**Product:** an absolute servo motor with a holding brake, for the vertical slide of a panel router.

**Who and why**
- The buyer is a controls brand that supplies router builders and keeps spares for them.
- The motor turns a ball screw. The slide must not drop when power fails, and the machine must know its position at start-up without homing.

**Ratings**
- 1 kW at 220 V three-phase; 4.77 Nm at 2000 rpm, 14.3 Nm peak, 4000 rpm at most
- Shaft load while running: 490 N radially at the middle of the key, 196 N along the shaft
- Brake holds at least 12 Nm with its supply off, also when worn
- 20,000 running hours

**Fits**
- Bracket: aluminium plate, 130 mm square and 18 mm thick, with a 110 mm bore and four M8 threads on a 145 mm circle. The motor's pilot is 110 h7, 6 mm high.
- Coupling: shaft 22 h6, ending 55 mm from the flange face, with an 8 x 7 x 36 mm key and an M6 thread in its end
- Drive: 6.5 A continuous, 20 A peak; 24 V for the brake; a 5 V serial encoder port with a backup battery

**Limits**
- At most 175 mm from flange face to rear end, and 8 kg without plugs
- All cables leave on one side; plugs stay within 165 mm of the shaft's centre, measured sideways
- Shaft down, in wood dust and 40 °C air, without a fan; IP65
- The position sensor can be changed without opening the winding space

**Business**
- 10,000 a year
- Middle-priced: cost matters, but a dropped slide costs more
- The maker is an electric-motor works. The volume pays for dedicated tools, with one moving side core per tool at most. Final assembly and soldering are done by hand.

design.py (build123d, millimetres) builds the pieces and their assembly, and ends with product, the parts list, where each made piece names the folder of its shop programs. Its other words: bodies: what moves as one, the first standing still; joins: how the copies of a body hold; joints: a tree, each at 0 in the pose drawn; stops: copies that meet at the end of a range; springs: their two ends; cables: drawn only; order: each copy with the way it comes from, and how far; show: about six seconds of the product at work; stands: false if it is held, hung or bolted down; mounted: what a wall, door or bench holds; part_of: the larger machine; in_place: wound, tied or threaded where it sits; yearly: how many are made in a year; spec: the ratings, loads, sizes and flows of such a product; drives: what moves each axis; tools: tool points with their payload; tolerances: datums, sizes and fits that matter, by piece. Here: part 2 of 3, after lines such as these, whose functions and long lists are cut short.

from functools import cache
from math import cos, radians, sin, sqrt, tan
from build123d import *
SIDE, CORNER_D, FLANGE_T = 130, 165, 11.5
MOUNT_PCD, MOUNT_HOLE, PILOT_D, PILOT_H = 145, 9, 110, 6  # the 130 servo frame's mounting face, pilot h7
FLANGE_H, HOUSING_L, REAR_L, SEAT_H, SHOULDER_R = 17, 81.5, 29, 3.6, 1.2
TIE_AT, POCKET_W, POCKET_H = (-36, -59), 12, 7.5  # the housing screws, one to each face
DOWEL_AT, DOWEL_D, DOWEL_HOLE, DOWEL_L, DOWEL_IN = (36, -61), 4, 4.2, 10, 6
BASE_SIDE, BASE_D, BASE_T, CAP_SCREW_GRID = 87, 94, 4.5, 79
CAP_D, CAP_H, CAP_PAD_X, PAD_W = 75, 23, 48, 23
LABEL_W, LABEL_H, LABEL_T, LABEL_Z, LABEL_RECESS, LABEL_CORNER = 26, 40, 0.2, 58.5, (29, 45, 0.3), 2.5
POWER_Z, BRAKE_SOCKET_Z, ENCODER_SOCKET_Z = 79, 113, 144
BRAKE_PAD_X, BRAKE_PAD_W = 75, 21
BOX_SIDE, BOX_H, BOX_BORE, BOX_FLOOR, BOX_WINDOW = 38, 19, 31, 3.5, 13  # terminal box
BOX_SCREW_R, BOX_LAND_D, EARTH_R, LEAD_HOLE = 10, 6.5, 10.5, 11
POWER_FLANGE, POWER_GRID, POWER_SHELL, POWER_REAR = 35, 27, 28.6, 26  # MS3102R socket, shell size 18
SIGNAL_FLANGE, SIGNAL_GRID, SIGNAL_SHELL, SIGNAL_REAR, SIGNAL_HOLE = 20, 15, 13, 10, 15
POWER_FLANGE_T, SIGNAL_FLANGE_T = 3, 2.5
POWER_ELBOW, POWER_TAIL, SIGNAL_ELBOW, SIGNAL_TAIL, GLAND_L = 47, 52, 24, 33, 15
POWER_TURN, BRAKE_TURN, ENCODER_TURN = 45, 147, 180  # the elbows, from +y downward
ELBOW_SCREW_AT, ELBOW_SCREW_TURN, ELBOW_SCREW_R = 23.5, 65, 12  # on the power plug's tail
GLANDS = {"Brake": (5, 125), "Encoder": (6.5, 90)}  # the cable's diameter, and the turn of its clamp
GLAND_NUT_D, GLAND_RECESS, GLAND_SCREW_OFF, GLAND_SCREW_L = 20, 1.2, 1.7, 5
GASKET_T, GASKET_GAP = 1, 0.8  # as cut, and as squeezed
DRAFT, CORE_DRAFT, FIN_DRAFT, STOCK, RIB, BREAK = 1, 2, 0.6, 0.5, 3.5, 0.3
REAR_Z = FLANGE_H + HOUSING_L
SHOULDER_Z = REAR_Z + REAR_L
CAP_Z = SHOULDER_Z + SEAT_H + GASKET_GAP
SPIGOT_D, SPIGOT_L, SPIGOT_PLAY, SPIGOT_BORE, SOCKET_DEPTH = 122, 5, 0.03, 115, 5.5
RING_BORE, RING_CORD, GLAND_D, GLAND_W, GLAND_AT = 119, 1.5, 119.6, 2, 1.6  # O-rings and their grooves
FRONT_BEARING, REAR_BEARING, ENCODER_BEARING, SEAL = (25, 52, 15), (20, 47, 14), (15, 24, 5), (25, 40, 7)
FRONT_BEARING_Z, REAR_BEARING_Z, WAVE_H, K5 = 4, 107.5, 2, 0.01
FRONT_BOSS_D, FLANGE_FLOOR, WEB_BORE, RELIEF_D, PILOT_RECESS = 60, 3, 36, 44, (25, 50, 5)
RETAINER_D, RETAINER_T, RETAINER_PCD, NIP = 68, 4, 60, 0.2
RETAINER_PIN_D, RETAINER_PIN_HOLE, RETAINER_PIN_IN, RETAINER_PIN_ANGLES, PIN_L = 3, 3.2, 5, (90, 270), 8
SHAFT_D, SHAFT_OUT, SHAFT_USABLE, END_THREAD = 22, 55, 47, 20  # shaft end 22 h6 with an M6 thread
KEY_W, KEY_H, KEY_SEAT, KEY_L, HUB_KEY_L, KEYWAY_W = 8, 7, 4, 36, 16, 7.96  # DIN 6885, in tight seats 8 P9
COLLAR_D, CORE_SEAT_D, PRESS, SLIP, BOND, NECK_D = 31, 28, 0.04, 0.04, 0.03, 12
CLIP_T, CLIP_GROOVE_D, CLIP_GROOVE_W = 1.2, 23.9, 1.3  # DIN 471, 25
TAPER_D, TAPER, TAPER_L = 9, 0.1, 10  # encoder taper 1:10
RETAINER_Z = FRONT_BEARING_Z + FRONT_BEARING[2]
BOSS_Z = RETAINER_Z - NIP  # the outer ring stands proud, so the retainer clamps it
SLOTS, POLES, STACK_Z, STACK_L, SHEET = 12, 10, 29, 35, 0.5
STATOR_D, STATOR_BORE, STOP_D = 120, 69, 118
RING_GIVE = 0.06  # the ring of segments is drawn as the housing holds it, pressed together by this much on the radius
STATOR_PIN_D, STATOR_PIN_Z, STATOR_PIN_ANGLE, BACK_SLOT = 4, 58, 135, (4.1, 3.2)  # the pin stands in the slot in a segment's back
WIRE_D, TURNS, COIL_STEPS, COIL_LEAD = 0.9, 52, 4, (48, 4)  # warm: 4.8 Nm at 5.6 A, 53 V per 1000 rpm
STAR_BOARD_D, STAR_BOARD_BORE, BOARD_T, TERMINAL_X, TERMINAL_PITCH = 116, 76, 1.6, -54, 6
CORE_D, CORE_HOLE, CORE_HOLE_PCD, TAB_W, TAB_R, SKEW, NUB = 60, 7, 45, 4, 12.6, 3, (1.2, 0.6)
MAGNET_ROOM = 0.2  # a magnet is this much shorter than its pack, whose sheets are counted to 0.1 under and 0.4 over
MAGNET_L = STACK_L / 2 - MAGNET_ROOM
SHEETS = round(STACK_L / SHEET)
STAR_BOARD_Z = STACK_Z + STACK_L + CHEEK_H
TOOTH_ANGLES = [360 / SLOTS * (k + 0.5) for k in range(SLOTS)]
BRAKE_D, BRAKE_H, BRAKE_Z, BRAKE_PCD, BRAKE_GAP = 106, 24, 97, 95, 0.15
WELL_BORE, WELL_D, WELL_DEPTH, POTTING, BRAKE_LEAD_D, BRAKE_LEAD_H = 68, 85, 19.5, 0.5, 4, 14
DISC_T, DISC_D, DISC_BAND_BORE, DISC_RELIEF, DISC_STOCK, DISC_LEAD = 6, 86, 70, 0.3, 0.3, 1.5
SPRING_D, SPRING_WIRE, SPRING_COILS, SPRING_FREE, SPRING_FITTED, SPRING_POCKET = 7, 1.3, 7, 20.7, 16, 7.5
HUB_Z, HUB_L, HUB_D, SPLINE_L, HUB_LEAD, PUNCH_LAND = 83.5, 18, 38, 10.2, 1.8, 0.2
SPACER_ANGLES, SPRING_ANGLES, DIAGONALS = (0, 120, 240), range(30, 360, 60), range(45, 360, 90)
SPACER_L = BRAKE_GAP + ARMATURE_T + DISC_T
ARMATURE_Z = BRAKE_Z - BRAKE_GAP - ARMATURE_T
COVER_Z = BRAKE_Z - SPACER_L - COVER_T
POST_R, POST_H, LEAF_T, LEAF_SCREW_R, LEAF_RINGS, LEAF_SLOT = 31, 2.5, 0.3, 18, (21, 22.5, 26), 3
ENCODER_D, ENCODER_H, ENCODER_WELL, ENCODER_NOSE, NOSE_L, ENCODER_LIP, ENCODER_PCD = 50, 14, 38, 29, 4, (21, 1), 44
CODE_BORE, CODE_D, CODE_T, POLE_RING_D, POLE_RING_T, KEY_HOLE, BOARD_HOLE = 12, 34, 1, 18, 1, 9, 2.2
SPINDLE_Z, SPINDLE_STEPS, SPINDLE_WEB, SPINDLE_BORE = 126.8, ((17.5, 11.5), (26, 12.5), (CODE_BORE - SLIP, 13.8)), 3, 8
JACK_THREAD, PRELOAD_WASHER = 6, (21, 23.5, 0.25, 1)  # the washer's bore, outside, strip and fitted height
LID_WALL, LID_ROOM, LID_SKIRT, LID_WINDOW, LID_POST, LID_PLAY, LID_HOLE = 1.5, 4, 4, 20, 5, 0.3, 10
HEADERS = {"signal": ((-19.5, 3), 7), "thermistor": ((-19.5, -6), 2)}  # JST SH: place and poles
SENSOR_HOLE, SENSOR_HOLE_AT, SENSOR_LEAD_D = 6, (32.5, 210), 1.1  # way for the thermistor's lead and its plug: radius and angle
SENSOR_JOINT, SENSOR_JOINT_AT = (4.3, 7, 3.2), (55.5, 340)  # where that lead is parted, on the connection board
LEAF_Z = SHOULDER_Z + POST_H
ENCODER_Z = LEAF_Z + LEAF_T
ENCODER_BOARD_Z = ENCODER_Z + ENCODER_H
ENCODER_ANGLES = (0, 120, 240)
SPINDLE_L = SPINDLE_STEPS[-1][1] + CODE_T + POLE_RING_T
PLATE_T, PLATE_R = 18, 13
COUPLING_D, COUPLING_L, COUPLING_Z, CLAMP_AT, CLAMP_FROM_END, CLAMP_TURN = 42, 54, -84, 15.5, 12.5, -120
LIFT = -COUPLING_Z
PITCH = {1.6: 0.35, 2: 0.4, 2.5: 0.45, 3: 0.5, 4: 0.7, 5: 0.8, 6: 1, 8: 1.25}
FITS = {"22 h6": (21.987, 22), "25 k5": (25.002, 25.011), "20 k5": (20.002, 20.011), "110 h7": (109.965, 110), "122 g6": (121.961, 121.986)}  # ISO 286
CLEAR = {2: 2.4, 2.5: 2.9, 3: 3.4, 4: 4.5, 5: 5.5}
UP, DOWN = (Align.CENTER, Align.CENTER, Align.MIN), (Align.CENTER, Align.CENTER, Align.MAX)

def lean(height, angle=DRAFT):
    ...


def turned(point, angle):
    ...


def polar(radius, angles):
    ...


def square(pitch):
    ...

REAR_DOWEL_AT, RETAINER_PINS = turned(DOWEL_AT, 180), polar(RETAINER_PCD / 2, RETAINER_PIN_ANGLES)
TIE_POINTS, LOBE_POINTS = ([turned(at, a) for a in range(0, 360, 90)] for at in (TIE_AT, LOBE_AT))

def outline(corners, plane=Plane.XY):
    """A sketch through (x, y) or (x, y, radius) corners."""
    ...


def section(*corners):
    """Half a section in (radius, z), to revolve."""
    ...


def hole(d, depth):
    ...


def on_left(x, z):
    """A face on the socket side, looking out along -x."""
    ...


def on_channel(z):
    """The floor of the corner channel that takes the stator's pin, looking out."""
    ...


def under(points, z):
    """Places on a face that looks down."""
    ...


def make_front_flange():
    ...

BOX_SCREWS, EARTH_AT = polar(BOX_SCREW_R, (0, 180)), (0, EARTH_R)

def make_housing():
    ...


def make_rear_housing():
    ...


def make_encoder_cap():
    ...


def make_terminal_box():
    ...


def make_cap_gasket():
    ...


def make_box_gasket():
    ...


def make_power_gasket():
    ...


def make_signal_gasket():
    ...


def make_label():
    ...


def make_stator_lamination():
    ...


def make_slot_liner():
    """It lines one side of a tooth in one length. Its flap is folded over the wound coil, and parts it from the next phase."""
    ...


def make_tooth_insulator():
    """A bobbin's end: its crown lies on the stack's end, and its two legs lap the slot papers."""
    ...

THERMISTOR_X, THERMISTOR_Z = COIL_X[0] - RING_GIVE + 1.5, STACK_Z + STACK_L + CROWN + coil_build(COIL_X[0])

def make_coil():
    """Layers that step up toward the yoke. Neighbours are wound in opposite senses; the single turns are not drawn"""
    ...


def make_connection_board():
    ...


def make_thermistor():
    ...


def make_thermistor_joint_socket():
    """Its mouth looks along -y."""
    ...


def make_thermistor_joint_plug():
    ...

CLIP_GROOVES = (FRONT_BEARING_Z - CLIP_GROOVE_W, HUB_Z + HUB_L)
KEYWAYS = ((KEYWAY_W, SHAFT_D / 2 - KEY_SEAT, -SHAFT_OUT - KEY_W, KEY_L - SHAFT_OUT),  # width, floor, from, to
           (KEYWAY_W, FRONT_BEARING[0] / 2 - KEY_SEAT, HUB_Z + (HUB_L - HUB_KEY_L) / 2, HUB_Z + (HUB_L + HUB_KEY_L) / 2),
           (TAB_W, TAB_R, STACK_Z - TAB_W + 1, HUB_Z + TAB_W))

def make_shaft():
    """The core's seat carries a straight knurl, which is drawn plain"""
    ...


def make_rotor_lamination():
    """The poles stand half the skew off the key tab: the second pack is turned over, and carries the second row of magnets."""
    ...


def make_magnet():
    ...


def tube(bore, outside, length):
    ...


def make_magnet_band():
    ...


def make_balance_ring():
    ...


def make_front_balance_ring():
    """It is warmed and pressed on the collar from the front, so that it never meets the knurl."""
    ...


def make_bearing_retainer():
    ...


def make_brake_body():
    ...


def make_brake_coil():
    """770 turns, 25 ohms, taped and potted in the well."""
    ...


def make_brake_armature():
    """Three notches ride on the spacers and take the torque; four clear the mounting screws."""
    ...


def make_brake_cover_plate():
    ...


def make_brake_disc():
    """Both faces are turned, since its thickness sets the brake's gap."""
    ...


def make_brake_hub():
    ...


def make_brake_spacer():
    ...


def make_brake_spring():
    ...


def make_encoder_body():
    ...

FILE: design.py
def encoder_hub_profile():
    """The outside from the taper's mouth up, and the inside from the top down."""
    r = (ENCODER_BEARING[0] - BOND) / 2
    outside = [(r - 0.3, 0), (r, 0.3)]
    for d, z in SPINDLE_STEPS:
        outside += [(outside[-1][0], z), (d / 2, z)]
    web = TAPER_L + SPINDLE_WEB
    return ([*outside, (outside[-1][0], SPINDLE_L)],
            [(SPINDLE_BORE / 2, SPINDLE_L), (SPINDLE_BORE / 2, web), (JACK_THREAD / 2, web), (JACK_THREAD / 2, TAPER_L), ((TAPER_D - TAPER * TAPER_L) / 2, TAPER_L), (TAPER_D / 2, 0)])


def make_encoder_hub():
    """An M4 screw through its web draws it on the taper. The web is tapped M6: that screw bears on the shaft's end, clear of its M4 thread, and frees the hub."""
    outside, inside = encoder_hub_profile()
    with BuildPart() as hub:
        revolve(section(*outside, *inside), Axis.Z)
    return hub.part


def make_code_disc():
    return tube(CODE_BORE, CODE_D, CODE_T)


def make_turn_magnet():
    return tube(CODE_BORE, POLE_RING_D, POLE_RING_T)


def make_encoder_board():
    with BuildPart() as board:
        with BuildSketch():
            Circle(ENCODER_D / 2)
            Circle(KEY_HOLE / 2, mode=Mode.SUBTRACT)
            with Locations(polar(ENCODER_PCD / 2, ENCODER_ANGLES)):
                Circle(BOARD_HOLE / 2, mode=Mode.SUBTRACT)
        extrude(amount=BOARD_T)
    return board.part


def lid_window():
    return [(-LID_WINDOW / 2 - 0.5, -LID_SKIRT), (LID_WINDOW / 2 + 0.5, -LID_SKIRT), (LID_WINDOW / 2, LID_ROOM - 0.7, 1), (-LID_WINDOW / 2, LID_ROOM - 0.7, 1)]


def make_encoder_cover():
    """Its posts stand on the board, at z = 0."""
    inner, top = ENCODER_D / 2 + LID_PLAY, LID_ROOM + LID_WALL
    taper = lean(top + LID_SKIRT)
    with BuildPart() as cover:
        revolve(section((LID_HOLE / 2, LID_ROOM), (inner - taper, LID_ROOM, 0.6), (inner, -LID_SKIRT), (inner + LID_WALL, -LID_SKIRT),
                        (inner + LID_WALL - taper, top, 1.5), (LID_HOLE / 2 + 0.05, top)), Axis.Z)
        # Wells that sink the screw heads, open to the side
        for angle in ENCODER_ANGLES:
            with BuildSketch(Plane.XY.rotated((0, 0, angle))):
                with Locations((ENCODER_PCD / 2 + 5, 0)):
                    SlotCenterToCenter(10, LID_POST + 2 * LID_WALL - 0.6)
                Circle(inner + LID_WALL / 2, mode=Mode.INTERSECT)
            extrude(amount=LID_ROOM + LID_WALL / 2, taper=-DRAFT)
            with BuildSketch(Plane.XY.offset(LID_WALL).rotated((0, 0, angle))):
                with Locations((ENCODER_PCD / 2 + 5, 0)):
                    SlotCenterToCenter(10, LID_POST - 0.2)
            extrude(amount=top, taper=-DRAFT, mode=Mode.SUBTRACT)
        with Locations([(x, y, LID_WALL) for x, y in polar(ENCODER_PCD / 2, ENCODER_ANGLES)]):
            hole(CLEAR[2], LID_WALL)
        extrude(outline(lid_window(), Plane.YZ.offset(-ENCODER_D)), amount=ENCODER_D / 2 + 4, dir=(1, 0, 0), mode=Mode.SUBTRACT)
    return cover.part


def make_dust_plug():
    """It shuts the key's way through board and cover. Its shoulder lies on the board, at z = 0, and its stem is for pulling."""
    nose, r, top, reach = KEY_HOLE / 2 + 0.1, LID_HOLE / 2, LID_ROOM + LID_WALL, BOARD_T - 0.2
    with BuildPart() as plug:
        revolve(section((0, -reach), (nose - 0.3, -reach), (nose, 0.4 - reach), (nose, 0), (r, 0), (r, top), (r - 1, top), (r - 1, 1), (1.2, 1), (1.2, top), (0, top)), Axis.Z)
    return plug.part


def make_spring_mount():
    """A flat gimbal: stiff about the shaft, soft along it. The slots in its ears set the zero."""
    inner, gap, outer = LEAF_RINGS
    with BuildPart() as leaf:
        with BuildSketch():
            Circle(outer)
            RectangleRounded(2 * LEAF_SLOT + 5, 2 * POST_R + 7, 3.5)
            Circle(gap, mode=Mode.SUBTRACT)
            Circle(inner)
            Rectangle(gap + outer, 8)
            Circle(ENCODER_NOSE / 2 + 0.1, mode=Mode.SUBTRACT)
            with Locations(polar(LEAF_SCREW_R, (0, 180))):
                Circle(CLEAR[2.5] / 2, mode=Mode.SUBTRACT)
            with Locations(polar(POST_R, (90, 270))):
                SlotCenterToCenter(LEAF_SLOT, CLEAR[3], mode=Mode.SUBTRACT)
        extrude(amount=LEAF_T)
    return leaf.part


# ======== Bought parts
def lead_in(d, length):
    return [(0, -length), (0.38 * d, -length), (d / 2, 0.12 * d - length), (d / 2, 0)]


def socket_screw(d, length, knurls=0):
    head, key = {4: (7, 3), 5: (8.5, 4), 8: (13, 6)}[d]
    with BuildPart() as screw:
        revolve(section(*lead_in(d, length), (head / 2, 0), (head / 2, d, d / 10), (0, d)), Axis.Z)
        with BuildSketch(Plane.XY.offset(d)):
            RegularPolygon(key / 2, 6, major_radius=False)
        extrude(amount=-0.55 * d, mode=Mode.SUBTRACT)
        if knurls:
            with BuildSketch(Plane.XY.offset(d)):
                with PolarLocations(head / 2, knurls):
                    RegularPolygon(0.25, 4)
            extrude(amount=-0.8 * d, mode=Mode.SUBTRACT)
    return screw.part


def pan_screw(d, length, head=None):
    wide, high = head or {1.6: (3.2, 1.3), 2: (4, 1.6), 2.5: (5, 2.1), 3: (5.6, 2.4), 4: (8, 3.1)}[d]
    with BuildPart() as screw:
        revolve(section(*lead_in(d, length), (wide / 2, 0), (wide / 2, high, 0.6 * high), (0, high)), Axis.Z)
        with BuildSketch(Plane.XY.offset(high)):
            Rectangle(0.6 * wide, 0.22 * d)
            Rectangle(0.22 * d, 0.6 * wide)
        extrude(amount=-0.6 * high, mode=Mode.SUBTRACT)
    return screw.part


def make_spacer_screw():
    with BuildPart() as screw:
        revolve(section(*lead_in(4, 20), (3.8, 0), (3.8, 0.4), (2.9, 2.2, 3), (0, 2.2)), Axis.Z)
        with BuildSketch(Plane.XY.offset(2.2)):
            RegularPolygon(1.25, 6, major_radius=False)
        extrude(amount=-1.5, mode=Mode.SUBTRACT)
    return screw.part


def spring_washer(bore, outside, thickness):
    with BuildPart() as washer:
        add(tube(bore, outside, thickness))
        with Locations(Location((outside / 2, 0, thickness / 2), (20, 0, 0))):
            Box(outside, 0.4, 3 * thickness, mode=Mode.SUBTRACT)
    return washer.part


def bearing_ring(size, outer):
    """The outer ring is drawn with its seals, and with its balls as one ring that runs in the inner ring's groove."""
    bore, outside, width = size
    split, rim = bore / 2 + 0.16 * (outside - bore), outside / 2 - 0.14 * (outside - bore)
    pitch, ball = (bore + outside) / 4, 0.14 * (outside - bore)
    with BuildPart() as ring:
        if outer:
            revolve(section((split + 0.05, 0.3), (rim, 0.3), (rim, 0), (outside / 2, 0, 0.3), (outside / 2, width, 0.3), (rim, width), (rim, width - 0.3), (split + 0.05, width - 0.3)), Axis.Z)
        else:
            revolve(section((bore / 2, 0, 0.3), (split, 0), (split, width), (bore / 2, width, 0.3)), Axis.Z)
        with Locations((0, 0, width / 2)):
            Torus(pitch, ball + 0.02 * (not outer), mode=Mode.ADD if outer else Mode.SUBTRACT)
    return ring.part


def make_shaft_seal():
    """Its back is z = 0. Its open side looks out of the motor, and the room between its two lips is packed with grease."""
    bore, r, width = SEAL[0] / 2, SEAL[1] / 2, SEAL[2]
    with BuildPart() as seal:
        revolve(section((bore, 0), (r - 0.5, 0), (r, 0.5), (r, width - 0.5), (r - 0.5, width), (r - 1.8, width), (r - 1.8, 1.6), (bore + 2.2, 1.6),
                        (bore + 2.2, width - 1), (bore + 0.8, width - 1), (bore - 0.2, width - 2.5), (bore + 0.8, width - 4.5), (bore + 0.8, 1), (bore, 0.4)), Axis.Z)
    return seal.part


def make_o_ring():
    with BuildPart() as ring:
        Torus((RING_BORE + RING_CORD) / 2, RING_CORD / 2)
    return ring.part


def wave_washer(bore, outside, strip, height, waves=4):
    with BuildPart() as washer:
        for start in range(0, 360, 360 // waves):
            rises = [(a, (height - strip) * (1 - cos(radians(waves * a))) / 2) for a in range(start, start + 360 // waves + 1, 9)]
            loft([outline([(bore / 2, z), (outside / 2, z), (outside / 2, z + strip), (bore / 2, z + strip)], Plane.XZ.rotated((0, 0, a))) for a, z in rises], ruled=True)
    return washer.part


def make_wave_washer():
    """3 high when free: 120 N as fitted."""
    return wave_washer(40, 46, 0.5, WAVE_H)


def make_encoder_wave_washer():
    """1.5 high when free: it spreads the two outer rings with 20 N, and the rings are bonded under that preload."""
    return wave_washer(*PRELOAD_WASHER)


def make_circlip():
    r = CLIP_GROOVE_D / 2
    with BuildPart() as clip:
        with BuildSketch():
            with Locations((0.6, 0)):
                Circle(r + 2.4)
            lugs = polar(r + 2.3, (167, 193))
            with Locations(lugs):
                Circle(2.1)
                Circle(1, mode=Mode.SUBTRACT)
            Circle(r, mode=Mode.SUBTRACT)
            Rectangle(2 * r, 2.4, align=(Align.MAX, Align.CENTER), mode=Mode.SUBTRACT)
        extrude(amount=CLIP_T)
    return clip.part


def parallel_key(length, square_end=False):
    with BuildPart() as key:
        with BuildSketch(Plane.YZ):
            with Locations((0, length / 2)):
                SlotOverall(length, KEY_W, rotation=90)
            if square_end:
                Rectangle(KEY_W, length / 2, align=(Align.CENTER, Align.MIN))
        extrude(amount=KEY_H)
    return key.part


def dowel_pin(d, length):
    with BuildPart() as pin:
        Cylinder(d / 2, length, align=UP)
        chamfer(pin.edges().filter_by(GeomType.CIRCLE), d / 10)
    return pin.part


def lead_bush(hole_d, wall, length, collar):
    """It lines a hole that leads pass through; its collar lies on z = 0."""
    bore, r = hole_d / 2 - wall, hole_d / 2 + 0.1
    with BuildPart() as bush:
        revolve(section((bore, -length), (r - 0.3, -length), (r, 0.6 - length), (r, 0), (r + collar, 0), (r + collar, wall), (bore, wall, wall / 2)), Axis.Z)
    return bush.part


def make_thermistor_lead_grommet():
    """Its head grips the lead, and keeps the brake's dust from the encoder. It is slit to go round the lead, which is not drawn"""
    bore, r, lead = SENSOR_HOLE / 2 - 1.2, SENSOR_HOLE / 2 + 0.3, SENSOR_LEAD_D / 2
    with BuildPart() as grommet:
        revolve(section((bore, -2.5), (r - 0.5, -2.5), (r, -1.7), (r, 0), (r + 0.3, 0), (r + 0.3, 1), (lead, 1), (lead, -0.5), (bore, -1)), Axis.Z)
    return grommet.part


LUG_T, LUG_REACH, LUG_H, LUG_TURN = 0.8, 5.7, 5, -132


def make_earth_lug():
    with BuildPart() as lug:
        with BuildSketch():
            Circle(3.5)
            Circle(2.15, mode=Mode.SUBTRACT)
        extrude(amount=LUG_T)
        with Locations((0, 2.8, 0)):
            Box(2.6, 4.4, LUG_T, align=(Align.CENTER, Align.MIN, Align.MIN))
        with Locations((0, LUG_REACH, 0)):
            Cylinder(1.6, LUG_H, align=UP)
    return lug.part


POWER_PINS, BRAKE_PINS, ENCODER_PINS = polar(5, (90, 180, 270, 0)), polar(2, (0, 180)), [(0, 0), *polar(2.8, range(0, 360, 60))]


def flange_socket(side, thick, grid, screw_hole, shell, reach, rear, pins, pin_d):
    """The flange's back is z = 0; the pins stand in a threaded, keyed shell and end in solder cups behind it."""
    with BuildPart() as socket:
        with BuildSketch():
            RectangleRounded(side, side, (side - grid) / 4)
            with Locations(square(grid)):
                Circle(screw_hole / 2, mode=Mode.SUBTRACT)
        extrude(amount=thick)
        revolve(section((0, -2 * thick), (rear / 2, -2 * thick), (rear / 2, thick), (shell / 2, thick), (shell / 2, reach - 0.5), (shell / 2 - 0.5, reach),
                        (0.4 * shell, reach), (0.4 * shell, 2 * thick), (0, 2 * thick)), Axis.Z)
        with Locations((0, 0.4 * shell, 2 * thick)):
            Box(1.2, 1.2, reach - 2 * thick - 1, align=UP)
        with Locations([(x, y, -3 * thick) for x, y in pins]):
            Cylinder(pin_d / 2, reach + 3 * thick - 2, align=UP)
    return socket.part


POWER_REACH, SIGNAL_REACH = 19, 12


def make_power_socket():
    return flange_socket(POWER_FLANGE, POWER_FLANGE_T, POWER_GRID, 3.2, POWER_SHELL, POWER_REACH, POWER_REAR, POWER_PINS, 2.4)


def signal_socket(pins):
    return flange_socket(SIGNAL_FLANGE, SIGNAL_FLANGE_T, SIGNAL_GRID, CLEAR[2.5], SIGNAL_SHELL, SIGNAL_REACH, SIGNAL_REAR, pins, 1)


def elbow_plug(shell, reach, floor, pins, pin_d, ring, flutes, body, elbow, tail, turn):
    """In its socket's coordinates: a fluted coupling ring, a keyed insert, and an elbow that is turned about z."""
    ring_d, start, end, fluted = ring
    with BuildPart() as plug:
        revolve(section((0, floor), (0.4 * shell - 0.1, floor), (0.4 * shell - 0.1, reach), (shell / 2, reach), (shell / 2, start), (ring_d / 2, start, 0.5),
                        (ring_d / 2, end, 1.5), (body / 2, end), (body / 2, elbow), (0, elbow)), Axis.Z)
        with Locations((0, 0, start + 1)):
            with PolarLocations(ring_d / 2 + ring_d / flutes / 2, flutes):
                Cylinder(ring_d / flutes, fluted, align=UP, mode=Mode.SUBTRACT)
        with Locations((0, 0, elbow)):
            Sphere(body / 2 + 0.2)
        with BuildSketch(Plane((0, 0, elbow), z_dir=(*turned((1, 0), turn), 0))):
            Circle(body / 2 - 0.3)
        extrude(amount=tail)
        with Locations(under(pins, floor)):
            hole(pin_d, reach - floor)
        with Locations((0, 0.4 * shell, floor)):
            Box(1.4, 1.4, reach - floor, align=UP, mode=Mode.SUBTRACT)
    return plug.part


def on_tail(elbow, turn, along):
    """On a plug's tail, looking along its cable."""
    return Location((0, 0, elbow), (0, 0, turn)) * Location((along, 0, 0), (0, 90, 0))


ELBOW_SCREW = on_tail(POWER_ELBOW, POWER_TURN, ELBOW_SCREW_AT) * Location((0, 0, 0), (0, 0, ELBOW_SCREW_TURN)) * Location((ELBOW_SCREW_R, 0, 0), (0, 90, 0))


def make_power_plug():
    with BuildPart() as plug:
        add(elbow_plug(POWER_SHELL, POWER_REACH, 2 * POWER_FLANGE_T, POWER_PINS, 2.4, (33, 7, 30, 15), 16, 26, POWER_ELBOW, POWER_TAIL - 22, POWER_TURN))
        with Locations(ELBOW_SCREW):
            Cylinder(3.2, 2, align=UP, mode=Mode.SUBTRACT)
            hole(3, 7)
    return plug.part


def signal_plug(pins, turn):
    return elbow_plug(SIGNAL_SHELL, SIGNAL_REACH, 2 * SIGNAL_FLANGE_T, pins, 1, (17.5, 5, 15, 7.5), 28, 14, SIGNAL_ELBOW, SIGNAL_TAIL - GLAND_L, turn)


def gland_nut(d, length, cable):
    with BuildPart() as nut:
        revolve(section((0, 0), (d / 2, 0, 1.5), (d / 2, length, 2.2), (cable / 2 + 2, length), (cable / 2 + 2, length - GLAND_RECESS),
                        (cable / 2, length - GLAND_RECESS), (cable / 2, 2), (0, 2)), Axis.Z)
        with Locations((0, 0, 0.35 * length)):
            with PolarLocations(d / 2 + 0.9, 4, 45):
                Cylinder(1.7, length, align=UP, mode=Mode.SUBTRACT)
    return nut.part


def gland_screws(cable, turn):
    """Two screws beside the cable hold its clamp, in the nut's mouth."""
    return [(x, y, GLAND_L - GLAND_RECESS) for x, y in polar(cable / 2 + GLAND_SCREW_OFF, (turn, turn + 180))]


def signal_gland_nut(cable, turn):
    with BuildPart() as nut:
        add(gland_nut(GLAND_NUT_D, GLAND_L, cable))
        with Locations(gland_screws(cable, turn)):
            Cylinder(1.8, GLAND_RECESS, align=UP, mode=Mode.SUBTRACT)
            hole(1.6, GLAND_SCREW_L + 1)
    return nut.part


HEADER_DEPTH, HEADER_H = 4.3, 2.9


def header(poles):
    """JST SH side-entry header, its mouth toward -x."""
    with BuildPart() as shell:
        Box(HEADER_DEPTH, poles + 2, HEADER_H, align=UP)
        with Locations((-0.8, 0, 0.5)):
            Box(HEADER_DEPTH - 1, poles + 0.8, 1.9, align=UP, mode=Mode.SUBTRACT)
    return shell.part


def header_plug(poles):
    with BuildPart() as plug:
        with Locations((-0.8, 0, 0.5)):
            Box(HEADER_DEPTH - 1, poles + 0.84, 1.9, align=UP)
        with Locations((-HEADER_DEPTH / 2 - 0.9, 0, 0.2)):
            Box(1.8, poles + 2, 2.5, align=UP)
    return plug.part


def make_bracket_plate():
    with BuildPart() as plate:
        with BuildSketch():
            RectangleRounded(SIDE, SIDE, PLATE_R)
            Circle(PILOT_D / 2 + 0.01, mode=Mode.SUBTRACT)
            with Locations(polar(MOUNT_PCD / 2, DIAGONALS)):
                Circle(8 / 2, mode=Mode.SUBTRACT)
        extrude(amount=PLATE_T)
        chamfer(plate.faces().sort_by(Axis.Z)[-1].outer_wire().edges(), 0.4)
    return plate.part


def make_coupling():
    """Two slit clamp hubs with a disc pack between them."""
    r, mid, bore = COUPLING_D / 2, COUPLING_L / 2, SHAFT_D / 2
    with BuildPart() as coupling:
        revolve(section((8.5, 0), (r, 0, 0.5), (r, mid - 1.5), (r - 3, mid - 1.5), (r - 3, mid + 1.5), (r, mid + 1.5), (r, COUPLING_L, 0.5),
                        (bore, COUPLING_L), (bore, mid), (8.5, mid)), Axis.Z)
        with Locations((0, 0, mid + 1.5)):
            Box(bore + KEY_H - KEY_SEAT + 0.3, KEY_W + 0.04, mid, align=(Align.MIN, Align.CENTER, Align.MIN), mode=Mode.SUBTRACT)
        for z, way in ((COUPLING_L - CLAMP_FROM_END, 1), (CLAMP_FROM_END, -1)):
            with Locations(Location((0, 0, z), (0, 0, CLAMP_TURN))):
                with Locations((r / 2, 0, way * 3)):
                    Box(r + 1, 1.2, 2 * CLAMP_FROM_END - 4, mode=Mode.SUBTRACT)
                with Locations((r / 2, 0, -way * 5)):
                    Box(r + 1, COUPLING_D, 1, mode=Mode.SUBTRACT)
                with Locations(Location((CLAMP_AT, -4, 0), (90, 0, 0))):
                    Cylinder(3.7, r, align=UP, mode=Mode.SUBTRACT)
                    hole(CLEAR[4], 4)
                    hole(4, r)
    return coupling.part


# ======== Places
def level(z, angle=0, radius=0, over=False):
    """A place z above the flange face, turned about the shaft; over: upside down."""
    return Location((0, 0, LIFT + z), (0, 0, angle)) * Location((radius, 0, 0), (180 * over, 0, 0))


def spot(point, z, over=False):
    return Location((*point, LIFT + z), (180 * over, 0, 0))


def left(x, z, point=(0, 0)):
    return on_left(x, LIFT + z).location * Location(point)


def tail(x, z, elbow, turn, along):
    return left(x, z) * on_tail(elbow, turn, along)


BOX_X = SIDE / 2 + GASKET_GAP
POWER_X, BRAKE_X, ENCODER_X = BOX_X + BOX_H + GASKET_GAP, BRAKE_PAD_X + GASKET_GAP, CAP_PAD_X + GASKET_GAP
SQUEEZE = (GASKET_T - GASKET_GAP) / 2
SIGNAL_SOCKETS = ((BRAKE_X, BRAKE_SOCKET_Z), (ENCODER_X, ENCODER_SOCKET_Z))
POWER_OUT = (POWER_X, POWER_Z, POWER_ELBOW, POWER_TURN)
BRAKE_OUT = (BRAKE_X, BRAKE_SOCKET_Z, SIGNAL_ELBOW, BRAKE_TURN)
ENCODER_OUT = (ENCODER_X, ENCODER_SOCKET_Z, SIGNAL_ELBOW, ENCODER_TURN)
REAR_WASHER, MOUNT_WASHER, SEALING_WASHER, TOOTH_WASHER = (5.1, 9.2, 1.2), (8.1, 13.4, 2), (4.1, 7, 1), (4.3, 8, 0.5)
CAP_SCREW_L, EARTH_X, EARTH_WASHER = 10, SIDE / 2 + TOOTH_WASHER[2], (4.1, 7.6, 0.9)
GLAND_PLACES = {use: tail(*plug, SIGNAL_TAIL - GLAND_L) for use, plug in (("Brake", BRAKE_OUT), ("Encoder", ENCODER_OUT))}
SENSOR_COIL, JOINT_PLACE = SLOTS, level(STAR_BOARD_Z + BOARD_T, SENSOR_JOINT_AT[1], SENSOR_JOINT_AT[0])

if __name__ == "__main__":
    stator_lamination, rotor_lamination, insulator, coil, magnet = make_stator_lamination(), make_rotor_lamination(), make_tooth_insulator(), make_coil(), make_magnet()
    slot_liner, circlip, o_ring, signal_gasket = make_slot_liner(), make_circlip(), make_o_ring(), make_signal_gasket()
    dowel, retainer_pin, gland_screw = dowel_pin(DOWEL_D, DOWEL_L), dowel_pin(RETAINER_PIN_D, PIN_L), pan_screw(1.6, GLAND_SCREW_L)
    spring, spacer, spacer_screw = make_brake_spring(), make_brake_spacer(), make_spacer_screw()
    front_screw, rear_screw, mounting_screw, retainer_screw = socket_screw(5, 25), socket_screw(5, 45, 24), socket_screw(8, 30, 36), socket_screw(4, 25)
    brake_screw, box_screw, clamp_screw, cap_screw = socket_screw(4, 30), socket_screw(4, 10), socket_screw(4, 16), pan_screw(4, CAP_SCREW_L, (7, 2.6))
    power_screw, signal_screw, leaf_screw, post_screw, board_screw = pan_screw(3, 10), pan_screw(2.5, 8), pan_screw(2.5, 4), pan_screw(3, 5), pan_screw(2, 8)
    rear_washer, mounting_washer, sealing_washer, tooth_washer = spring_washer(*REAR_WASHER), spring_washer(*MOUNT_WASHER), tube(*SEALING_WASHER), tube(*TOOTH_WASHER)
    small_inner, small_outer = bearing_ring(ENCODER_BEARING, False), bearing_ring(ENCODER_BEARING, True)
    small_bearings = [ENCODER_Z - NOSE_L + ENCODER_LIP[1] + k * (ENCODER_BEARING[2] + PRELOAD_WASHER[3]) for k in (0, 1)]
    rows = ((STACK_Z, SKEW / 2), (STACK_Z + STACK_L / 2, -SKEW / 2))
    board_top, code_z = ENCODER_BOARD_Z + BOARD_T, SPINDLE_Z + SPINDLE_STEPS[-1][1]
    (signal_at, signal_poles), (sensor_at, sensor_poles) = HEADERS.values()
    assembly = Compound(children=[
        level(0) * make_front_flange(),  # Front flange-1
        level(FLANGE_H) * make_housing(),  # Housing-1
        level(REAR_Z) * make_rear_housing(),  # Rear housing-1
        level(CAP_Z) * make_encoder_cap(),  # Encoder cap-1
        level(CAP_Z - GASKET_GAP - SQUEEZE) * make_cap_gasket(),  # Cap gasket-1
        Location((0, LABEL_RECESS[2] - SIDE / 2, LIFT + LABEL_Z), (90, 0, 0)) * make_label(),  # Label-1
        *[level(z) * o_ring for z in (FLANGE_H + GLAND_AT + GLAND_W / 2, REAR_Z - GLAND_AT - GLAND_W / 2)],  # O-ring
        *[spot(p, z) * dowel for p, z in ((DOWEL_AT, FLANGE_H + DOWEL_IN - DOWEL_L), (REAR_DOWEL_AT, REAR_Z - DOWEL_IN))],  # Dowel
        *[spot(p, POCKET_H, True) * front_screw for p in TIE_POINTS],  # Front screw

        *[spot(p, SHOULDER_Z) * rear_washer for p in TIE_POINTS],  # Rear washer
        *[spot(p, SHOULDER_Z + REAR_WASHER[2]) * rear_screw for p in TIE_POINTS],  # Rear screw
        *[spot(p, CAP_Z + BASE_T) * cap_screw for p in square(CAP_SCREW_GRID)],  # Cap screw
        *[level(STACK_Z + k * SHEET, a, -RING_GIVE) * stator_lamination for a in TOOTH_ANGLES for k in range(SHEETS)],  # Stator lamination
        on_channel(LIFT + STATOR_PIN_Z).offset(-PIN_L).location * dowel_pin(STATOR_PIN_D, PIN_L),  # Stator pin-1
        *[level(STACK_Z + STACK_L / 2, a, -RING_GIVE, over) * slot_liner for a in TOOTH_ANGLES for over in (False, True)],  # Slot liner
        *[level(z, a, -RING_GIVE, z == STACK_Z) * insulator for a in TOOTH_ANGLES for z in (STACK_Z, STACK_Z + STACK_L)],  # Tooth insulator
        *[level(STACK_Z + STACK_L / 2, a, -RING_GIVE) * coil for a in TOOTH_ANGLES],  # Coil
        level(STAR_BOARD_Z) * make_connection_board(),  # Connection board-1
        level(THERMISTOR_Z, TOOTH_ANGLES[SENSOR_COIL - 1], THERMISTOR_X) * make_thermistor(),  # Thermistor-1
        JOINT_PLACE * make_thermistor_joint_socket(),  # Thermistor joint socket-1
        JOINT_PLACE * make_thermistor_joint_plug(),  # Thermistor joint plug-1
        level(0) * make_shaft(),  # Shaft-1
        *[level(STACK_Z + (k + over) * SHEET, over=over) * rotor_lamination for k in range(SHEETS) for over in [k >= SHEETS // 2]],  # Rotor lamination
        *[level(z + MAGNET_ROOM / 2, skew + k * 360 / POLES) * magnet for z, skew in rows for k in range(POLES)],  # Magnet
        level(STACK_Z) * make_magnet_band(),  # Magnet band-1
        level(STACK_Z, over=True) * make_front_balance_ring(),  # Front balance ring-1
        level(STACK_Z + STACK_L) * make_balance_ring(),  # Balance ring-1
        level(FRONT_BEARING_Z) * bearing_ring(FRONT_BEARING, False),  # Front bearing inner ring-1
        level(FRONT_BEARING_Z) * bearing_ring(FRONT_BEARING, True),  # Front bearing outer ring-1
        level(REAR_BEARING_Z) * bearing_ring(REAR_BEARING, False),  # Rear bearing inner ring-1
        level(REAR_BEARING_Z) * bearing_ring(REAR_BEARING, True),  # Rear bearing outer ring-1
        level(REAR_BEARING_Z + REAR_BEARING[2]) * make_wave_washer(),  # Wave washer-1
        level(RETAINER_Z) * make_bearing_retainer(),  # Bearing retainer-1
        *[spot(p, BOSS_Z - RETAINER_PIN_IN) * retainer_pin for p in RETAINER_PINS],  # Retainer pin
        *[level(PILOT_RECESS[2] - PILOT_H, a, RETAINER_PCD / 2, True) * sealing_washer for a in DIAGONALS],  # Sealing washer
        *[level(PILOT_RECESS[2] - PILOT_H - SEALING_WASHER[2], a, RETAINER_PCD / 2, True) * retainer_screw for a in DIAGONALS],  # Retainer screw
        *[level(z) * circlip for z in (FRONT_BEARING_Z - CLIP_T, CLIP_GROOVES[1])],  # Circlip
        level(SEAL[2] - PILOT_H, over=True) * make_shaft_seal(),  # Shaft seal-1
        level(-SHAFT_OUT, radius=KEYWAYS[0][1]) * parallel_key(KEY_L, True),  # Output key-1
        level(KEYWAYS[1][2], radius=KEYWAYS[1][1]) * parallel_key(HUB_KEY_L),  # Hub key-1
        level(HUB_Z) * make_brake_hub(),  # Brake hub-1
        level(ARMATURE_Z - DISC_T) * make_brake_disc(),  # Brake disc-1
        level(ARMATURE_Z) * make_brake_armature(),  # Brake armature-1
        level(COVER_Z) * make_brake_cover_plate(),  # Brake cover plate-1
        level(BRAKE_Z) * make_brake_body(),  # Brake body-1
        level(BRAKE_Z) * make_brake_coil(),  # Brake coil-1
        left(BRAKE_D / 2, BRAKE_Z + BRAKE_LEAD_H) * lead_bush(BRAKE_LEAD_D, 0.5, (BRAKE_D - WELL_D) / 2, 0.7),  # Brake lead grommet-1
        *[level(BRAKE_Z - BRAKE_GAP, a, BRAKE_PCD / 2) * spring for a in SPRING_ANGLES],  # Brake spring
        *[level(BRAKE_Z - SPACER_L, a, BRAKE_PCD / 2) * spacer for a in SPACER_ANGLES],  # Brake spacer
        *[level(COVER_Z, a, BRAKE_PCD / 2, True) * spacer_screw for a in SPACER_ANGLES],  # Spacer screw
        *[level(BRAKE_Z, a, BRAKE_PCD / 2, True) * brake_screw for a in DIAGONALS],  # Brake screw
        level(SHOULDER_Z, SENSOR_HOLE_AT[1], SENSOR_HOLE_AT[0]) * make_thermistor_lead_grommet(),  # Thermistor lead grommet-1
        level(ENCODER_Z) * make_encoder_body(),  # Encoder body-1
        level(SPINDLE_Z) * make_encoder_hub(),  # Encoder hub-1
        *[level(z) * small_inner for z in small_bearings],  # Encoder bearing inner ring
        *[level(z) * small_outer for z in small_bearings],  # Encoder bearing outer ring
        level(small_bearings[0] + ENCODER_BEARING[2]) * make_encoder_wave_washer(),  # Encoder wave washer-1
        level(code_z) * make_code_disc(),  # Code disc-1
        level(code_z + CODE_T) * make_turn_magnet(),  # Turn magnet-1
        level(SPINDLE_Z + TAPER_L + SPINDLE_WEB) * socket_screw(4, 12),  # Taper screw-1
        level(ENCODER_BOARD_Z) * make_encoder_board(),  # Encoder board-1
        spot(signal_at, board_top) * header(signal_poles),  # Signal header-1
        spot(signal_at, board_top) * header_plug(signal_poles),  # Signal lead plug-1
        spot(sensor_at, board_top) * header(sensor_poles),  # Thermistor header-1
        spot(sensor_at, board_top) * header_plug(sensor_poles),  # Thermistor lead plug-1
        level(board_top) * make_encoder_cover(),  # Encoder cover-1
        level(board_top) * make_dust_plug(),  # Dust plug-1
        *[level(board_top + LID_WALL, a, ENCODER_PCD / 2) * board_screw for a in ENCODER_ANGLES],  # Board screw
        level(LEAF_Z) * make_spring_mount(),  # Spring mount-1
        *[level(LEAF_Z, a, LEAF_SCREW_R, True) * leaf_screw for a in (0, 180)],  # Leaf screw
        *[level(ENCODER_Z, a, POST_R) * post_screw for a in (90, 270)],  # Post screw
        left(SIDE / 2 - SQUEEZE, POWER_Z) * make_box_gasket(),  # Box gasket-1
        left(BOX_X, POWER_Z) * make_terminal_box(),  # Terminal box-1
        left(SIDE / 2, POWER_Z) * lead_bush(LEAD_HOLE, 1, (SIDE - STATOR_D) / 2 + 0.5, 0.5),  # Phase lead grommet-1
        *[left(x, POWER_Z, p) * tooth_washer for x, points in ((BOX_X + BOX_FLOOR, BOX_SCREWS), (SIDE / 2, [EARTH_AT])) for p in points],  # Tooth washer
        *[left(BOX_X + BOX_FLOOR + TOOTH_WASHER[2], POWER_Z, p) * box_screw for p in BOX_SCREWS],  # Box screw
        left(EARTH_X, POWER_Z, EARTH_AT) * Location((0, 0, 0), (0, 0, LUG_TURN)) * make_earth_lug(),  # Earth lug-1
        left(EARTH_X + LUG_T, POWER_Z, EARTH_AT) * spring_washer(*EARTH_WASHER),  # Earth washer-1
        left(EARTH_X + LUG_T + EARTH_WASHER[2], POWER_Z, EARTH_AT) * socket_screw(4, 8),  # Earth screw-1
        left(POWER_X - GASKET_GAP - SQUEEZE, POWER_Z) * make_power_gasket(),  # Power gasket-1
        left(POWER_X, POWER_Z) * make_power_socket(),  # Power socket-1
        *[left(POWER_X + POWER_FLANGE_T, POWER_Z, p) * power_screw for p in square(POWER_GRID)],  # Power socket screw
        *[left(x - GASKET_GAP - SQUEEZE, z) * signal_gasket for x, z in SIGNAL_SOCKETS],  # Signal gasket
        left(BRAKE_X, BRAKE_SOCKET_Z) * signal_socket(BRAKE_PINS),  # Brake socket-1
        left(ENCODER_X, ENCODER_SOCKET_Z) * signal_socket(ENCODER_PINS),  # Encoder socket-1
        *[left(x + SIGNAL_FLANGE_T, z, p) * signal_screw for x, z in SIGNAL_SOCKETS for p in square(SIGNAL_GRID)],  # Signal socket screw
        left(POWER_X, POWER_Z) * make_power_plug(),  # Power plug-1
        tail(*POWER_OUT, POWER_TAIL - 22) * gland_nut(30, 22, 11),  # Power gland nut-1
        left(POWER_X, POWER_Z) * ELBOW_SCREW * pan_screw(3, 6),  # Elbow screw-1
        left(BRAKE_X, BRAKE_SOCKET_Z) * signal_plug(BRAKE_PINS, BRAKE_TURN),  # Brake plug-1
        GLAND_PLACES["Brake"] * signal_gland_nut(*GLANDS["Brake"]),  # Brake gland nut-1
        left(ENCODER_X, ENCODER_SOCKET_Z) * signal_plug(ENCODER_PINS, ENCODER_TURN),  # Encoder plug-1
        GLAND_PLACES["Encoder"] * signal_gland_nut(*GLANDS["Encoder"]),  # Encoder gland nut-1
        *[GLAND_PLACES[use] * Location(p) * gland_screw for use in GLANDS for p in gland_screws(*GLANDS[use])],  # Gland screw
        level(-PLATE_T) * make_bracket_plate(),  # Bracket plate-1
        *[level(FLANGE_T, a, MOUNT_PCD / 2) * mounting_washer for a in DIAGONALS],  # Mounting washer
        *[level(FLANGE_T + MOUNT_WASHER[2], a, MOUNT_PCD / 2) * mounting_screw for a in DIAGONALS],  # Mounting screw
        level(COUPLING_Z) * make_coupling(),  # Coupling-1
        *[level(COUPLING_Z + z, CLAMP_TURN) * Location((CLAMP_AT, -4, 0), (90, 0, 0)) * clamp_screw for z in (COUPLING_L - CLAMP_FROM_END, CLAMP_FROM_END)],  # Clamp screw
    ])


# ======== The product
def copies(name, count, first=1):
    return [f"{name}-{k}" for k in range(first, first + count)]


def made(folder, material, finish, **more):
    return {"folder": folder, "material": material, "finish": finish, **more}


def bought(name, material, finish, grams, **more):
    return {"bought": name, "material": material, "finish": finish, "grams": grams, **more}


def thread(male, d, pitch, start, end):
    return {"male": male, "d": d, "pitch": pitch, "from": list(start), "to": list(end)}


def put(names, way, travel):
    return {"put": [names] if isinstance(names, str) else list(names), "from": list(way), "travel": travel}


def stacked(names, travel):
    return [put(name, ABOVE, travel) for name in names]


def chain(names, how):
    return [[a, b, how] for a, b in zip(names, names[1:])]


def point(place, *heading):
    """A point of a cable, in (x, y, height above the flange face), with its heading if that is fixed."""
    return ["frame", [place[0], place[1], place[2] + LIFT], *[list(h) for h in heading]]


def exit_of(plug, along):
    place = tail(*plug, along)
    return ["frame", list(place.position), list(Plane(place).z_dir)]


def cable(d, finish, *points):
    return {"d": d, "finish": finish, "through": list(points)}


ABOVE, BELOW, LEFT, RIGHT, FRONT = (0, 0, 1), (0, 0, -1), (-1, 0, 0), (1, 0, 0), (0, -1, 0)
BLACK, NICKEL, RUBBER = "#2a2b2d paint", "nickel", "black rubber"
SEGMENTS = [copies("Stator lamination", SHEETS, k * SHEETS + 1) for k in range(SLOTS)]
CORE, MAGNETS = copies("Rotor lamination", SHEETS), copies("Magnet", 2 * POLES)
PACKS, LINERS = (CORE[:SHEETS // 2], CORE[SHEETS // 2:]), [copies("Slot liner", 2, 2 * k + 1) for k in range(SLOTS)]
POWER_CUPS, BRAKE_CUPS, ENCODER_CUPS = 3 * POWER_FLANGE_T - POWER_X, 3 * SIGNAL_FLANGE_T - BRAKE_X, 3 * SIGNAL_FLANGE_T - ENCODER_X
LEAD_Z, PLUG_X = ENCODER_BOARD_Z + BOARD_T + HEADER_H / 2, HEADERS["signal"][0][0] - HEADER_DEPTH / 2 - 1.8
BARREL, LOOP_R, LOOP_DROP = turned((0, LUG_REACH), LUG_TURN), 31, 11
SPIGOT_LANDS = (GLAND_AT / 2, (GLAND_AT + GLAND_W + SPIGOT_L) / 2)
SHELL_THREAD = {"power": (POWER_SHELL, 1.41, (0, 0, 7), (0, 0, POWER_REACH)), "signal": (SIGNAL_SHELL, 0.75, (0, 0, 5), (0, 0, SIGNAL_REACH))}


def around(angle, radius, z, out=0, on=0, up=0):
    """A point of a lead, heading outward, on round the shaft, and up."""
    return point((*turned((radius, 0), angle), z), (*turned((out, on), angle), up))


def on_sensor_way(radius, z, **heading):
    return around(SENSOR_HOLE_AT[1], radius, z, **heading)


def joint_end(along):
    """Where a lead leaves the thermistor's joint: its socket's back, or its plug's."""
    return ["frame", list((JOINT_PLACE * Location((0, along, SENSOR_JOINT[2] / 2))).position), [*turned((0, -1), SENSOR_JOINT_AT[1]), 0]]


def bearing_pieces(place, number):
    return {f"{place} bearing {ring} ring": {"bought": f"BEARING {number}"} for ring in ("inner", "outer")}


def connector_pieces(use, socket, plug, shell, finish, grams):
    elbow = [thread(False, 3, PITCH[3], *[(ELBOW_SCREW * Location((0, 0, z))).position for z in (0, -7)])] if use == "Power" else []
    clamp = [thread(False, 1.6, PITCH[1.6], (x, y, z), (x, y, z - GLAND_SCREW_L - 1)) for x, y, z in gland_screws(*GLANDS[use])] if use in GLANDS else []
    return {f"{use} socket": bought(socket, "zinc", NICKEL, grams[0], threads=[thread(True, *SHELL_THREAD[shell])]),
            f"{use} plug": bought(plug, "zinc", finish, grams[1], threads=[thread(False, *SHELL_THREAD[shell]), *elbow]),
            f"{use} gland nut": bought(plug, "PA6", "black plastic", grams[2], threads=clamp)}


def plug_group(use, screws, place):
    """A cable's plug comes with its nut and screws."""
    return {"group": f"{use} plug", "steps": [{"put": [f"{use} plug-1", f"{use} gland nut-1"]}, put(screws, Plane(place).z_dir, 10)]}


def locked_screw(name):
    return {"bought": f"{name} with locking patch"}


def black_screw(name):
    return {"bought": name, "finish": "blackened steel"}


def fit(name, d, z):
    """A round seat, drawn at d, with the limits of its fit."""
    return {"at": [-d / 2, 0, z], "size": [round(limit - d, 3) for limit in FITS[name]]}


def thickness(radius, size, within):
    """A flat ring, measured from its lower face."""
    return {"datums": [[0, radius, 0]], "features": [{"at": [0, radius, size], "place": within}]}


product = {
    "name": "Absolute AC servo motor, 130 frame, 1 kW, with holding brake",
    "yearly": 10000,
    "pieces": {
        "Front flange": made("front_flange", "aluminium A380", BLACK),
        "Housing": made("housing", "aluminium 6063-T6", BLACK),
        "Rear housing": made("rear_housing", "aluminium A380", BLACK),
        "Encoder cap": made("encoder_cap", "aluminium A380", BLACK),
        "Terminal box": made("terminal_box", "aluminium A380", BLACK),
        "Cap gasket": made("cap_gasket", "rubber NBR", RUBBER),
        "Box gasket": made("box_gasket", "rubber NBR", RUBBER),
        "Power gasket": bought("flange gasket for socket size 18", "rubber NBR", RUBBER, 0.3),
        "Signal gasket": bought("flange gasket for 13 mm socket", "rubber NBR", RUBBER, 0.2),
        "Label": made("label", "PET", "white plastic"),
        "Stator lamination": made("stator_lamination", "electrical steel M400-50A", "steel"),
        "Slot liner": made("slot_liner", "PET", "#efe6c4 plastic"),  # polyester film faced with aramid paper (NMN), class F
        "Tooth insulator": made("tooth_insulator", "PA6-GF30 V0", "#e6dfc8 plastic"),
        "Connection board": made("connection_board", "FR4", "green plastic"),
        "Shaft": made("shaft", "steel C45", "steel"),
        "Rotor lamination": made("rotor_lamination", "electrical steel M400-50A", "steel"),
        "Balance ring": made("balance_ring", "aluminium 6061-T6", "aluminium"),
        "Front balance ring": made("front_balance_ring", "aluminium 6061-T6", "aluminium"),
        "Bearing retainer": made("bearing_retainer", "mild steel S235", "zinc steel"),
        "Brake body": made("brake_body", "mild steel S235", "zinc steel"),
        "Brake armature": made("brake_armature", "mild steel S235", "zinc steel"),
        "Brake cover plate": made("brake_cover_plate", "mild steel S235", "zinc steel"),
        "Brake disc": made("brake_disc", "bakelite", "#5a4632 plastic"),  # a phenolic holding-brake lining with a static friction of 0.4 at least
        "Brake hub": made("brake_hub", "sintered steel", "steel"),
        "Brake spacer": made("brake_spacer", "free-cutting steel 11SMnPb30", "zinc steel"),
        "Brake spring": made("brake_spring", "spring steel", "steel"),
        "Encoder body": made("encoder_body", "aluminium 6061-T6", "aluminium"),
        "Encoder hub": made("encoder_hub", "stainless steel 303", "stainless steel"),
        "Encoder board": made("encoder_board", "FR4", "green plastic"),
        "Encoder cover": made("encoder_cover", "PBT-GF30", "dark grey plastic"),
        "Spring mount": made("spring_mount", "stainless spring steel 301", "stainless steel", flexible=True),
        "Coil": bought(f"enamelled copper wire {WIRE_D} mm, class F, {TURNS} turns", "copper", "copper", 34),
        "Brake coil": bought("enamelled copper wire 0.4 mm, 770 turns, 24 V 23 W", "copper", "copper", 208),
        "Magnet": bought(f"arc magnet NdFeB N38SH, nickel plated, 17.8 x {MAGNET_L} x 3.6", "neodymium", NICKEL, 6.8),
        "Magnet band": bought("glass fibre banding tape with epoxy", "glass fibre", "#cfc79a plastic", 6),
        "Thermistor": bought("NTC winding thermistor 10 k, reinforced insulation, twin lead", "ceramic", "#b8562a plastic", 0.2),
        "Code disc": bought("reflective glass code disc, absolute, 34 x 12 x 1", "glass", "chrome", 2),
        "Turn magnet": bought("ring magnet 18 x 12 x 1, diametral", "neodymium", NICKEL, 1),
        **bearing_pieces("Front", 6205), **bearing_pieces("Rear", 6204), **bearing_pieces("Encoder", 6802),
        "Shaft seal": bought("radial shaft seal DIN 3760 AS 25 x 40 x 7 NBR, greased", "rubber NBR", RUBBER, 7),
        "O-ring": {"bought": f"ORING {RING_BORE}x{RING_CORD}"},
        "Phase lead grommet": bought("sleeve grommet 11 x 9 x 5.5", "silicone", RUBBER, 0.3),
        "Thermistor lead grommet": bought("slit sealing grommet for a 6 mm hole and a 1.1 mm lead", "silicone", RUBBER, 0.1),
        "Dust plug": bought("stepped blanking plug 9 / 10 with pull stem", "silicone", RUBBER, 0.3),
        "Brake lead grommet": bought("sleeve grommet 4 x 3 x 11", "silicone", RUBBER, 0.1),
        "Wave washer": bought("wave spring washer 46 x 40 x 0.5, four waves, free height 3", "spring steel", "blackened steel", 1.6, flexible=True),
        "Encoder wave washer": bought("wave spring washer 23.5 x 21 x 0.25, four waves, free height 1.5", "spring steel", "blackened steel", 0.2, flexible=True),
        "Circlip": bought("circlip DIN 471 25 x 1.2", "spring steel", "blackened steel", 1.9, flexible=True),
        "Output key": bought("parallel key DIN 6885 AB 8 x 7 x 36", "steel C45", "steel", 15),  # 8 wide, as this frame's 22 mm shaft end takes it
        "Hub key": bought("parallel key DIN 6885 A 8 x 7 x 16", "steel C45", "steel", 6),
        "Dowel": {"bought": f"ISO2338 {DOWEL_D}x{DOWEL_L}"},
        "Stator pin": {"bought": f"ISO2338 {STATOR_PIN_D}x{PIN_L}"},
        "Retainer pin": {"bought": f"ISO2338 {RETAINER_PIN_D}x{PIN_L}"},
        "Front screw": locked_screw("ISO4762 M5x25"),
        "Rear screw": black_screw("ISO4762 M5x45"),
        "Rear washer": bought("spring washer DIN 127 M5", "spring steel", "blackened steel", 0.4),
        "Cap screw": bought(f"pan head screw JIS B1111 M4x{CAP_SCREW_L} with locking patch", "steel", "blackened steel", 1.6,
                            threads=[thread(True, 4, PITCH[4], (0, 0, 0), (0, 0, -CAP_SCREW_L))]),
        "Retainer screw": locked_screw("ISO4762 M4x25"),
        "Brake screw": locked_screw("ISO4762 M4x30"),
        "Spacer screw": locked_screw("ISO7380 M4x20"),
        "Taper screw": locked_screw("ISO4762 M4x12"),
        "Board screw": locked_screw("ISO7045 M2x8"),
        "Leaf screw": locked_screw("ISO7045 M2.5x4"),
        "Post screw": locked_screw("ISO7045 M3x5"),
        "Box screw": {"bought": "ISO4762 M4x10"},
        "Earth screw": {"bought": "ISO4762 M4x8"},
        "Earth washer": bought("spring washer DIN 127 M4", "spring steel", "zinc steel", 0.2),
        "Tooth washer": bought("serrated lock washer DIN 6798 A 4.3", "spring steel", "zinc steel", 0.15),  # it bites through the paint; drawn flat
        "Sealing washer": bought("bonded sealing washer M4, 4.1 x 7 x 1, NBR lip", "steel", "zinc steel", 0.15),  # its lip is not drawn
        "Earth lug": bought("crimp ring terminal M4, upright barrel", "copper", "tin", 0.6),
        "Power socket screw": locked_screw("ISO7045 M3x10"),
        "Signal socket screw": locked_screw("ISO7045 M2.5x8"),
        "Elbow screw": {"bought": "ISO7045 M3x6"},
        "Gland screw": {"bought": f"ISO7045 M1.6x{GLAND_SCREW_L}"},
        "Thermistor joint socket": bought("wire-to-wire socket, 1.25 mm pitch, 2 pins, keyed, 125 C", "PBT-GF30", "white plastic", 0.1),
        "Thermistor joint plug": bought("wire-to-wire plug, 1.25 mm pitch, 2 pins, keyed, 125 C", "PBT-GF30", "white plastic", 0.1),
        "Signal header": bought("header JST SM07B-SRSS, 7 pins", "PA6", "white plastic", 0.2),
        "Signal lead plug": bought("plug JST SHR-07V, 7 pins", "PA6", "white plastic", 0.1),
        "Thermistor header": bought("header JST SM02B-SRSS, 2 pins", "PA6", "white plastic", 0.1),
        "Thermistor lead plug": bought("plug JST SHR-02V, 2 pins", "PA6", "white plastic", 0.1),
        **connector_pieces("Power", "power socket CE05-2A18-10PD (MS3102 size 18), sealed, 4 pins, earth pin bonded to the shell, 500 V 23 A", "elbow plug MS3108E18-10S, sealed, 4 poles, 500 V 23 A", "power", "black paint", (30, 85, 15)),
        **connector_pieces("Brake", "sealed flange socket 13 mm, 2 pins, 24 V 5 A", "sealed elbow plug 13 mm, 2 poles, 24 V 5 A", "signal", NICKEL, (12, 25, 5)),
        **connector_pieces("Encoder", "sealed flange socket 13 mm, 7 pins, 5 V 3 A", "sealed elbow plug 13 mm, 7 poles, 5 V 3 A", "signal", NICKEL, (12, 25, 5)),
        "Bracket plate": bought("ball screw motor bracket MBA20-130, its top plate", "aluminium", "#3c3f44 paint", 342,
                                threads=[thread(False, 8, PITCH[8], (x, y, 0), (x, y, PLATE_T)) for x, y in polar(MOUNT_PCD / 2, DIAGONALS)]),
        "Mounting screw": black_screw("ISO4762 M8x30"),
        "Mounting washer": bought("spring washer DIN 7980 M8", "spring steel", "blackened steel", 1.3),
        "Coupling": bought("clamp disc coupling 42 x 54, bores 22 and 17", "aluminium", "aluminium", 145,
                           threads=[thread(False, 4, PITCH[4], *[(*turned((CLAMP_AT, y), CLAMP_TURN), z) for y in (0.6, 14)]) for z in (COUPLING_L - CLAMP_FROM_END, CLAMP_FROM_END)]),
        "Clamp screw": black_screw("ISO4762 M4x16"),
    },
    "bodies": {
        "frame": ["Housing-1"],
        "rotor": ["Shaft-1", *CORE, *MAGNETS, "Magnet band-1", "Front balance ring-1", "Balance ring-1", "Front bearing inner ring-1", "Rear bearing inner ring-1",
                  *copies("Circlip", 2), "Output key-1", "Hub key-1", "Brake hub-1", "Brake disc-1", "Encoder hub-1", *copies("Encoder bearing inner ring", 2),
                  "Code disc-1", "Turn magnet-1", "Taper screw-1", "Coupling-1", *copies("Clamp screw", 2)],
        "armature": ["Brake armature-1"],
    },
    "joins": [
        # All sheets carry a bonding varnish, and leave their dies as bonded packs: twelve segments, keyed by tongue and groove, and two rotor packs.
        *[join for sheets in (*SEGMENTS, *PACKS) for join in chain(sheets, "glue")],
        *[[sheets[0], "Housing-1", "glue"] for sheets in SEGMENTS],
        # The coil traps papers and insulators, and the impregnating resin sets them all fast to the tooth
        *[[f"Tooth insulator-{2 * k + end + 1}", sheets[-end], "glue"] for k, sheets in enumerate(SEGMENTS) for end in (0, 1)],
        *[[liner, sheets[SHEETS // 2], "glue"] for pair, sheets in zip(LINERS, SEGMENTS) for liner in pair],
        *[[coil, "Connection board-1", "solder"] for coil in copies("Coil", SLOTS)],
        ["Thermistor-1", f"Coil-{SENSOR_COIL}", "glue"], ["Thermistor joint socket-1", "Connection board-1", "glue"], ["Thermistor joint plug-1", "Thermistor joint socket-1", "press"],
        *[[part, "Shaft-1", "press"] for part in (*CORE, "Front balance ring-1", "Balance ring-1", "Output key-1", "Hub key-1")],
        *[[magnet, CORE[SHEETS // 4 + k // POLES * (SHEETS // 2)], "glue"] for k, magnet in enumerate(MAGNETS)],
        ["Magnet band-1", "Balance ring-1", "glue"],  # wound wet, it cures on all the magnets and both rings
        ["Front bearing inner ring-1", "Shaft-1", "press"], ["Rear bearing inner ring-1", "Shaft-1", "press"],
        *[[clip, "Shaft-1", "clamp"] for clip in copies("Circlip", 2)],
        ["Shaft seal-1", "Front flange-1", "press"],  # its rubber rim's oversize is not drawn
        *[[f"{use} lead grommet-1", wall, "press"] for use, wall in (("Phase", "Housing-1"), ("Brake", "Brake body-1"), ("Thermistor", "Rear housing-1"))],
        *[[pin, "Housing-1", "press"] for pin in (*copies("Dowel", 2), "Stator pin-1")],  # the stator's pin goes in with sealant
        *[[pin, "Front flange-1", "press"] for pin in copies("Retainer pin", 2)],
        ["Brake coil-1", "Brake body-1", "glue"], ["Label-1", "Housing-1", "glue"],
        *[[ring, "Encoder hub-1", "glue"] for ring in copies("Encoder bearing inner ring", 2)],
        *[[ring, "Encoder body-1", "glue"] for ring in copies("Encoder bearing outer ring", 2)],
        ["Code disc-1", "Encoder hub-1", "glue"], ["Turn magnet-1", "Encoder hub-1", "glue"], ["Dust plug-1", "Encoder board-1", "press"],
        *[join for use in ("Signal", "Thermistor") for join in ([f"{use} header-1", "Encoder board-1", "solder"], [f"{use} lead plug-1", f"{use} header-1", "press"])],
        ["Coupling-1", "Shaft-1", "clamp"],
    ],
    "joints": [
        {"name": "shaft", "type": "hinge", "on": "frame", "moves": "rotor", "at": [0, 0, LIFT], "axis": [0, 0, 1]},
        # The brake coil lifts the armature, and the shaft is only driven once it has; the disc's float on its spline is left out
        {"name": "brake", "type": "slide", "on": "frame", "moves": "armature", "at": [0, 0, LIFT + ARMATURE_Z], "axis": [0, 0, 1], "range": [0, BRAKE_GAP]},
    ],
    "stops": [{"joint": "brake", "at": 0, "between": ["Brake armature-1", "Brake disc-1"]},
              {"joint": "brake", "at": BRAKE_GAP, "between": ["Brake armature-1", "Brake body-1"]}],
    "springs": [{"copy": f"Brake spring-{k + 1}", "from": ["armature", [x, y, LIFT + BRAKE_Z - BRAKE_GAP]], "to": ["frame", [x, y, LIFT + BRAKE_Z - BRAKE_GAP + SPRING_FITTED]]}
                for k, (x, y) in enumerate(polar(BRAKE_PCD / 2, SPRING_ANGLES))],
    "drives": [{"joint": "shaft", "by": ["Coil-1", "Magnet-1"], "rated": 4.77, "peak": 14.3, "speed": 4000 * 6, "brake": True}],
    "tools": [{"on": "Shaft-1", "at": [0, 0, LIFT - SHAFT_OUT], "payload_kg": 20}],  # 196 N along the shaft
